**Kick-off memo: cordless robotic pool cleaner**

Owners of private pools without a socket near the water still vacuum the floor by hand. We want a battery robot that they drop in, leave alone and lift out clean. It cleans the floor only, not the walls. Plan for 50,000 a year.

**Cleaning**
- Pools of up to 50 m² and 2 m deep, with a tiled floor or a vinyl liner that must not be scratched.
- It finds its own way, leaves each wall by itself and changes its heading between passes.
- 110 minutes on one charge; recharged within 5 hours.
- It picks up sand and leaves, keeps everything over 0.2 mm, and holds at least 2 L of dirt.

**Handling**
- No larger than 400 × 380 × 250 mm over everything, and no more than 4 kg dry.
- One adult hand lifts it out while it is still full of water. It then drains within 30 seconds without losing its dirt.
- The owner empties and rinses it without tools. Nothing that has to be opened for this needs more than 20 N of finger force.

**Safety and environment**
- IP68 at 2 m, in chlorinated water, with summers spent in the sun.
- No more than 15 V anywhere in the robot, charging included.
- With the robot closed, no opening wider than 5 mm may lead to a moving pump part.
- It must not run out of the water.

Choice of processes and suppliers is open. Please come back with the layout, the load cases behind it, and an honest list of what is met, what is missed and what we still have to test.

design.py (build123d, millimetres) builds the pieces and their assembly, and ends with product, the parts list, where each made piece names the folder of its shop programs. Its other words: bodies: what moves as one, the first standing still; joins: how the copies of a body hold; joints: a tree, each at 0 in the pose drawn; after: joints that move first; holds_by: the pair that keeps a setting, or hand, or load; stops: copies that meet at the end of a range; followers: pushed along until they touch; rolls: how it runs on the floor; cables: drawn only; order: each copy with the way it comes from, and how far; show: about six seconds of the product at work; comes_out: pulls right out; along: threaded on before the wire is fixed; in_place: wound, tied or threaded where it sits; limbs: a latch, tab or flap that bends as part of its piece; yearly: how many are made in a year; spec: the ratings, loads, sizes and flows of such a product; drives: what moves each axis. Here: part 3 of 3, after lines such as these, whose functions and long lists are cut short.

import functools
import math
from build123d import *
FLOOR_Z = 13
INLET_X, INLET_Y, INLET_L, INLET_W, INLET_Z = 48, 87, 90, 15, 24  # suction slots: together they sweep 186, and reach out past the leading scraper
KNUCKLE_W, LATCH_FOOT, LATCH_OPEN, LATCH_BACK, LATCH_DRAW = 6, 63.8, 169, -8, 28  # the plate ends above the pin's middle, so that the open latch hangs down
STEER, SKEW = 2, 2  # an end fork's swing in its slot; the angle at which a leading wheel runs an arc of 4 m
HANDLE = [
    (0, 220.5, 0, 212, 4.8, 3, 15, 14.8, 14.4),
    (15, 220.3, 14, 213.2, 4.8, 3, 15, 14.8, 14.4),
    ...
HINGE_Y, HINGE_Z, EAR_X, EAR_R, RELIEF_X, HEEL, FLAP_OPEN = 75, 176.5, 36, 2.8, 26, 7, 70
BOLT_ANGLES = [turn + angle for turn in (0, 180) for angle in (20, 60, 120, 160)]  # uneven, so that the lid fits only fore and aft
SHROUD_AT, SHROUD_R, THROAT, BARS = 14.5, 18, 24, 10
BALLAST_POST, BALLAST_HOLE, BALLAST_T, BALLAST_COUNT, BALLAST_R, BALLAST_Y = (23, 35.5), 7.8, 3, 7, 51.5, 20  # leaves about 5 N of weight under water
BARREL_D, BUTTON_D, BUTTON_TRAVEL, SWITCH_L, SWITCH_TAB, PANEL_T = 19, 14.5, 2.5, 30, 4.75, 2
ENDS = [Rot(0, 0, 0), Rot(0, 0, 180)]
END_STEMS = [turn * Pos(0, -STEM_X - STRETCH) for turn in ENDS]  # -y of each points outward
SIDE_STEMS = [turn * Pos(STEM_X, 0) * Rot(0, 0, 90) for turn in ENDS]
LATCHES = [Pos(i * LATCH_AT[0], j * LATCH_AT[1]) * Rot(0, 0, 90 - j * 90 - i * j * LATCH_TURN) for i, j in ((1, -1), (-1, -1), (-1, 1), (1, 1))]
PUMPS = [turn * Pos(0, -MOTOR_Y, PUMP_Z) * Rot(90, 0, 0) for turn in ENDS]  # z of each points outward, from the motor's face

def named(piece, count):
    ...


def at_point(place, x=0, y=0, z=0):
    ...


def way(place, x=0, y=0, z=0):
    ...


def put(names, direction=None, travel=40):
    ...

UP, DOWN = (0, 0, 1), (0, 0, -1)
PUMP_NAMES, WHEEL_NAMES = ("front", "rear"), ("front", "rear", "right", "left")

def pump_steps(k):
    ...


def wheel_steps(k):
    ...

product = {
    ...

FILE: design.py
    "order": [
        pump_steps(0), pump_steps(1),
        {"group": "power switch", "steps": [put("Switch holder-1"), put(["Power switch-1", "Power button-1"], DOWN, 45), put("Switch nut-1", UP)]},
        {"group": "pod lid", "steps": [put("Pod lid-1"), *[step for k in (0, 1) for step in (
            put(f"@{PUMP_NAMES[k]} pump", way(PUMPS[k], z=1), 75), put(named("Cap screw", 4)[2 * k:2 * k + 2], way(PUMPS[k], z=1), 25),
            put(f"Guard-{k + 1}", way(PUMPS[k], z=1)), put(named("Guard screw", 4)[2 * k:2 * k + 2], way(PUMPS[k], z=1), 25))]]},
        {"group": "pod", "steps": [
            put(named("Water electrode", 2)), put("Pod base-1", UP, 20), put("Switch boot-1", UP, 85), put("@power switch", UP, 85), put(named("Holder screw", 4), UP, 85),
            put("Socket O-ring-1", DOWN, 15), put(["Charging socket-1", "Socket contacts-1"], DOWN), put("Socket nut-1", UP, 75), put("Status lamp-1", UP, 85), {"put": ["Potting-1"], "in_place": "poured"},
            *[put([f"Ballast plate-{2 * k + 1}", f"Ballast plate-{2 * k + 2}"], UP, 85) for k in range(BALLAST_COUNT)],
            put("Battery cradle-1", UP, 65), put(named("Cradle screw", 4), UP, 90), put(["Foam pad-1", "Foam pad-2"], UP, 50), put("Battery pack-1", UP, 50), put(["Foam pad-3", "Foam pad-4"], UP, 15),
            put("Control board-1", UP, 15), put(named("Board screw", 4), UP, 20), put("Pod O-ring-1", UP, 30), put("@pod lid", UP), put(named("Pod screw", len(BOLT_ANGLES)), DOWN, 20), put("Collar gasket-1", DOWN, 80), put("Socket plug-1", DOWN, 15)]},
        {"group": "handle", "steps": [put("Handle arch-1"), put("Handle grip-1", DOWN, 60)]},
        {"group": "top", "steps": [put("Cover-1"), put("@handle", UP), put(named("Handle screw", 4), DOWN, 130), put(named("Outlet flap", 2), UP, 50), put("@pod", DOWN, 120), put(named("Hanger screw", 4), DOWN, 110)]},
        *[wheel_steps(k) for k in range(4)],
        *[{"group": f"scraper {n}", "steps": [put(f"Scraper bar-{n}"), put(f"Scraper blade-{n}", DOWN, 15)]} for n in (1, 2)],
        {"group": "filter", "steps": [put("Filter mesh-1"), put("Filter frame-1", UP, 20), put("Filter lip-1", DOWN, 15)]},
        put("Tray-1"), put(named("Drain screen", 2), UP, 65), put(named("Inlet flap", 2), UP, 60), put(named("Inlet strip", 2), UP, 60), put(named("Strip screw", 6), UP, 65), put(named("Drain flap", 2), DOWN, 12),
        put("@scraper 1", DOWN, 25), put("@scraper 2", DOWN, 25),
        *[step for k, end in enumerate(WHEEL_NAMES) for step in (put(f"@{end} castor", DOWN, 70), {"put": [f"Stem clip-{k + 1}"], "path": [way((END_STEMS + SIDE_STEMS)[k], x=14), [0, 0, 20]]})],
        put("@filter", UP, 20), put("@top", UP, 80),
        *[step for k, at in enumerate(LATCHES) for step in (put(f"Latch-{k + 1}", way(at, y=1, z=0.5), 30), put(f"Latch pin-{k + 1}", way(at, x=1), 75))],
    ],
    "show": [
        {"move": {"power button": BUTTON_TRAVEL}, "seconds": 0.2},
        {"move": {"rear flap": 65, "front inlet": 40, "rear inlet": 40, "rear impeller": 360, "rear steering": STEER}, "seconds": 0.5},
        {"move": {"roll": 350, "rear impeller": 2520}, "seconds": 1.5, "steady": True},
        {"move": {"rear flap": 0, "front flap": 65, "front impeller": 360, "front steering": STEER, "rear steering": 0}, "seconds": 0.6},
        {"move": {"roll": 0, "front impeller": 2520}, "seconds": 1.5, "steady": True},
        {"move": {"power button": 0, "front flap": 0, "front steering": 0, "front inlet": 0, "rear inlet": 0, **{f"latch {n}": LATCH_OPEN for n in (1, 2, 3, 4)}}, "seconds": 0.7},
        {"move": {"cover lift": 75}, "seconds": 0.8},
        {"move": {"cover lift": 0}, "seconds": 0.6},
        {"move": {f"latch {n}": 0 for n in (1, 2, 3, 4)}, "seconds": 0.4},
    ],
    "spec": {"size": [340, 360, 225], "grams": 3600, "volts": 11.1, "watts": 30, "run_hours": 1.83, "ip": 68, "depth_m": 2, "use": "outdoor, under water in a swimming pool",
             "flows": [{"of": "water", "bar": 0.02, "in": at_point(ENDS[0], INLET_X, -INLET_Y, FLOOR_Z + 2), "out": at_point(pump, z=THROAT + 9), "open": {"front inlet": 45, "rear inlet": 45, f"{end} flap": FLAP_OPEN}, "bore": 6} for end, pump in zip(PUMP_NAMES, PUMPS)],
             "loads": [{"joint": "latch 1", "newtons": 30}, {"on": "Handle grip-1", "newtons": 110, "way": list(UP), "at": [0, 0, HANDLE[0][3]]}]},  # a finger; lifted out full of water
}
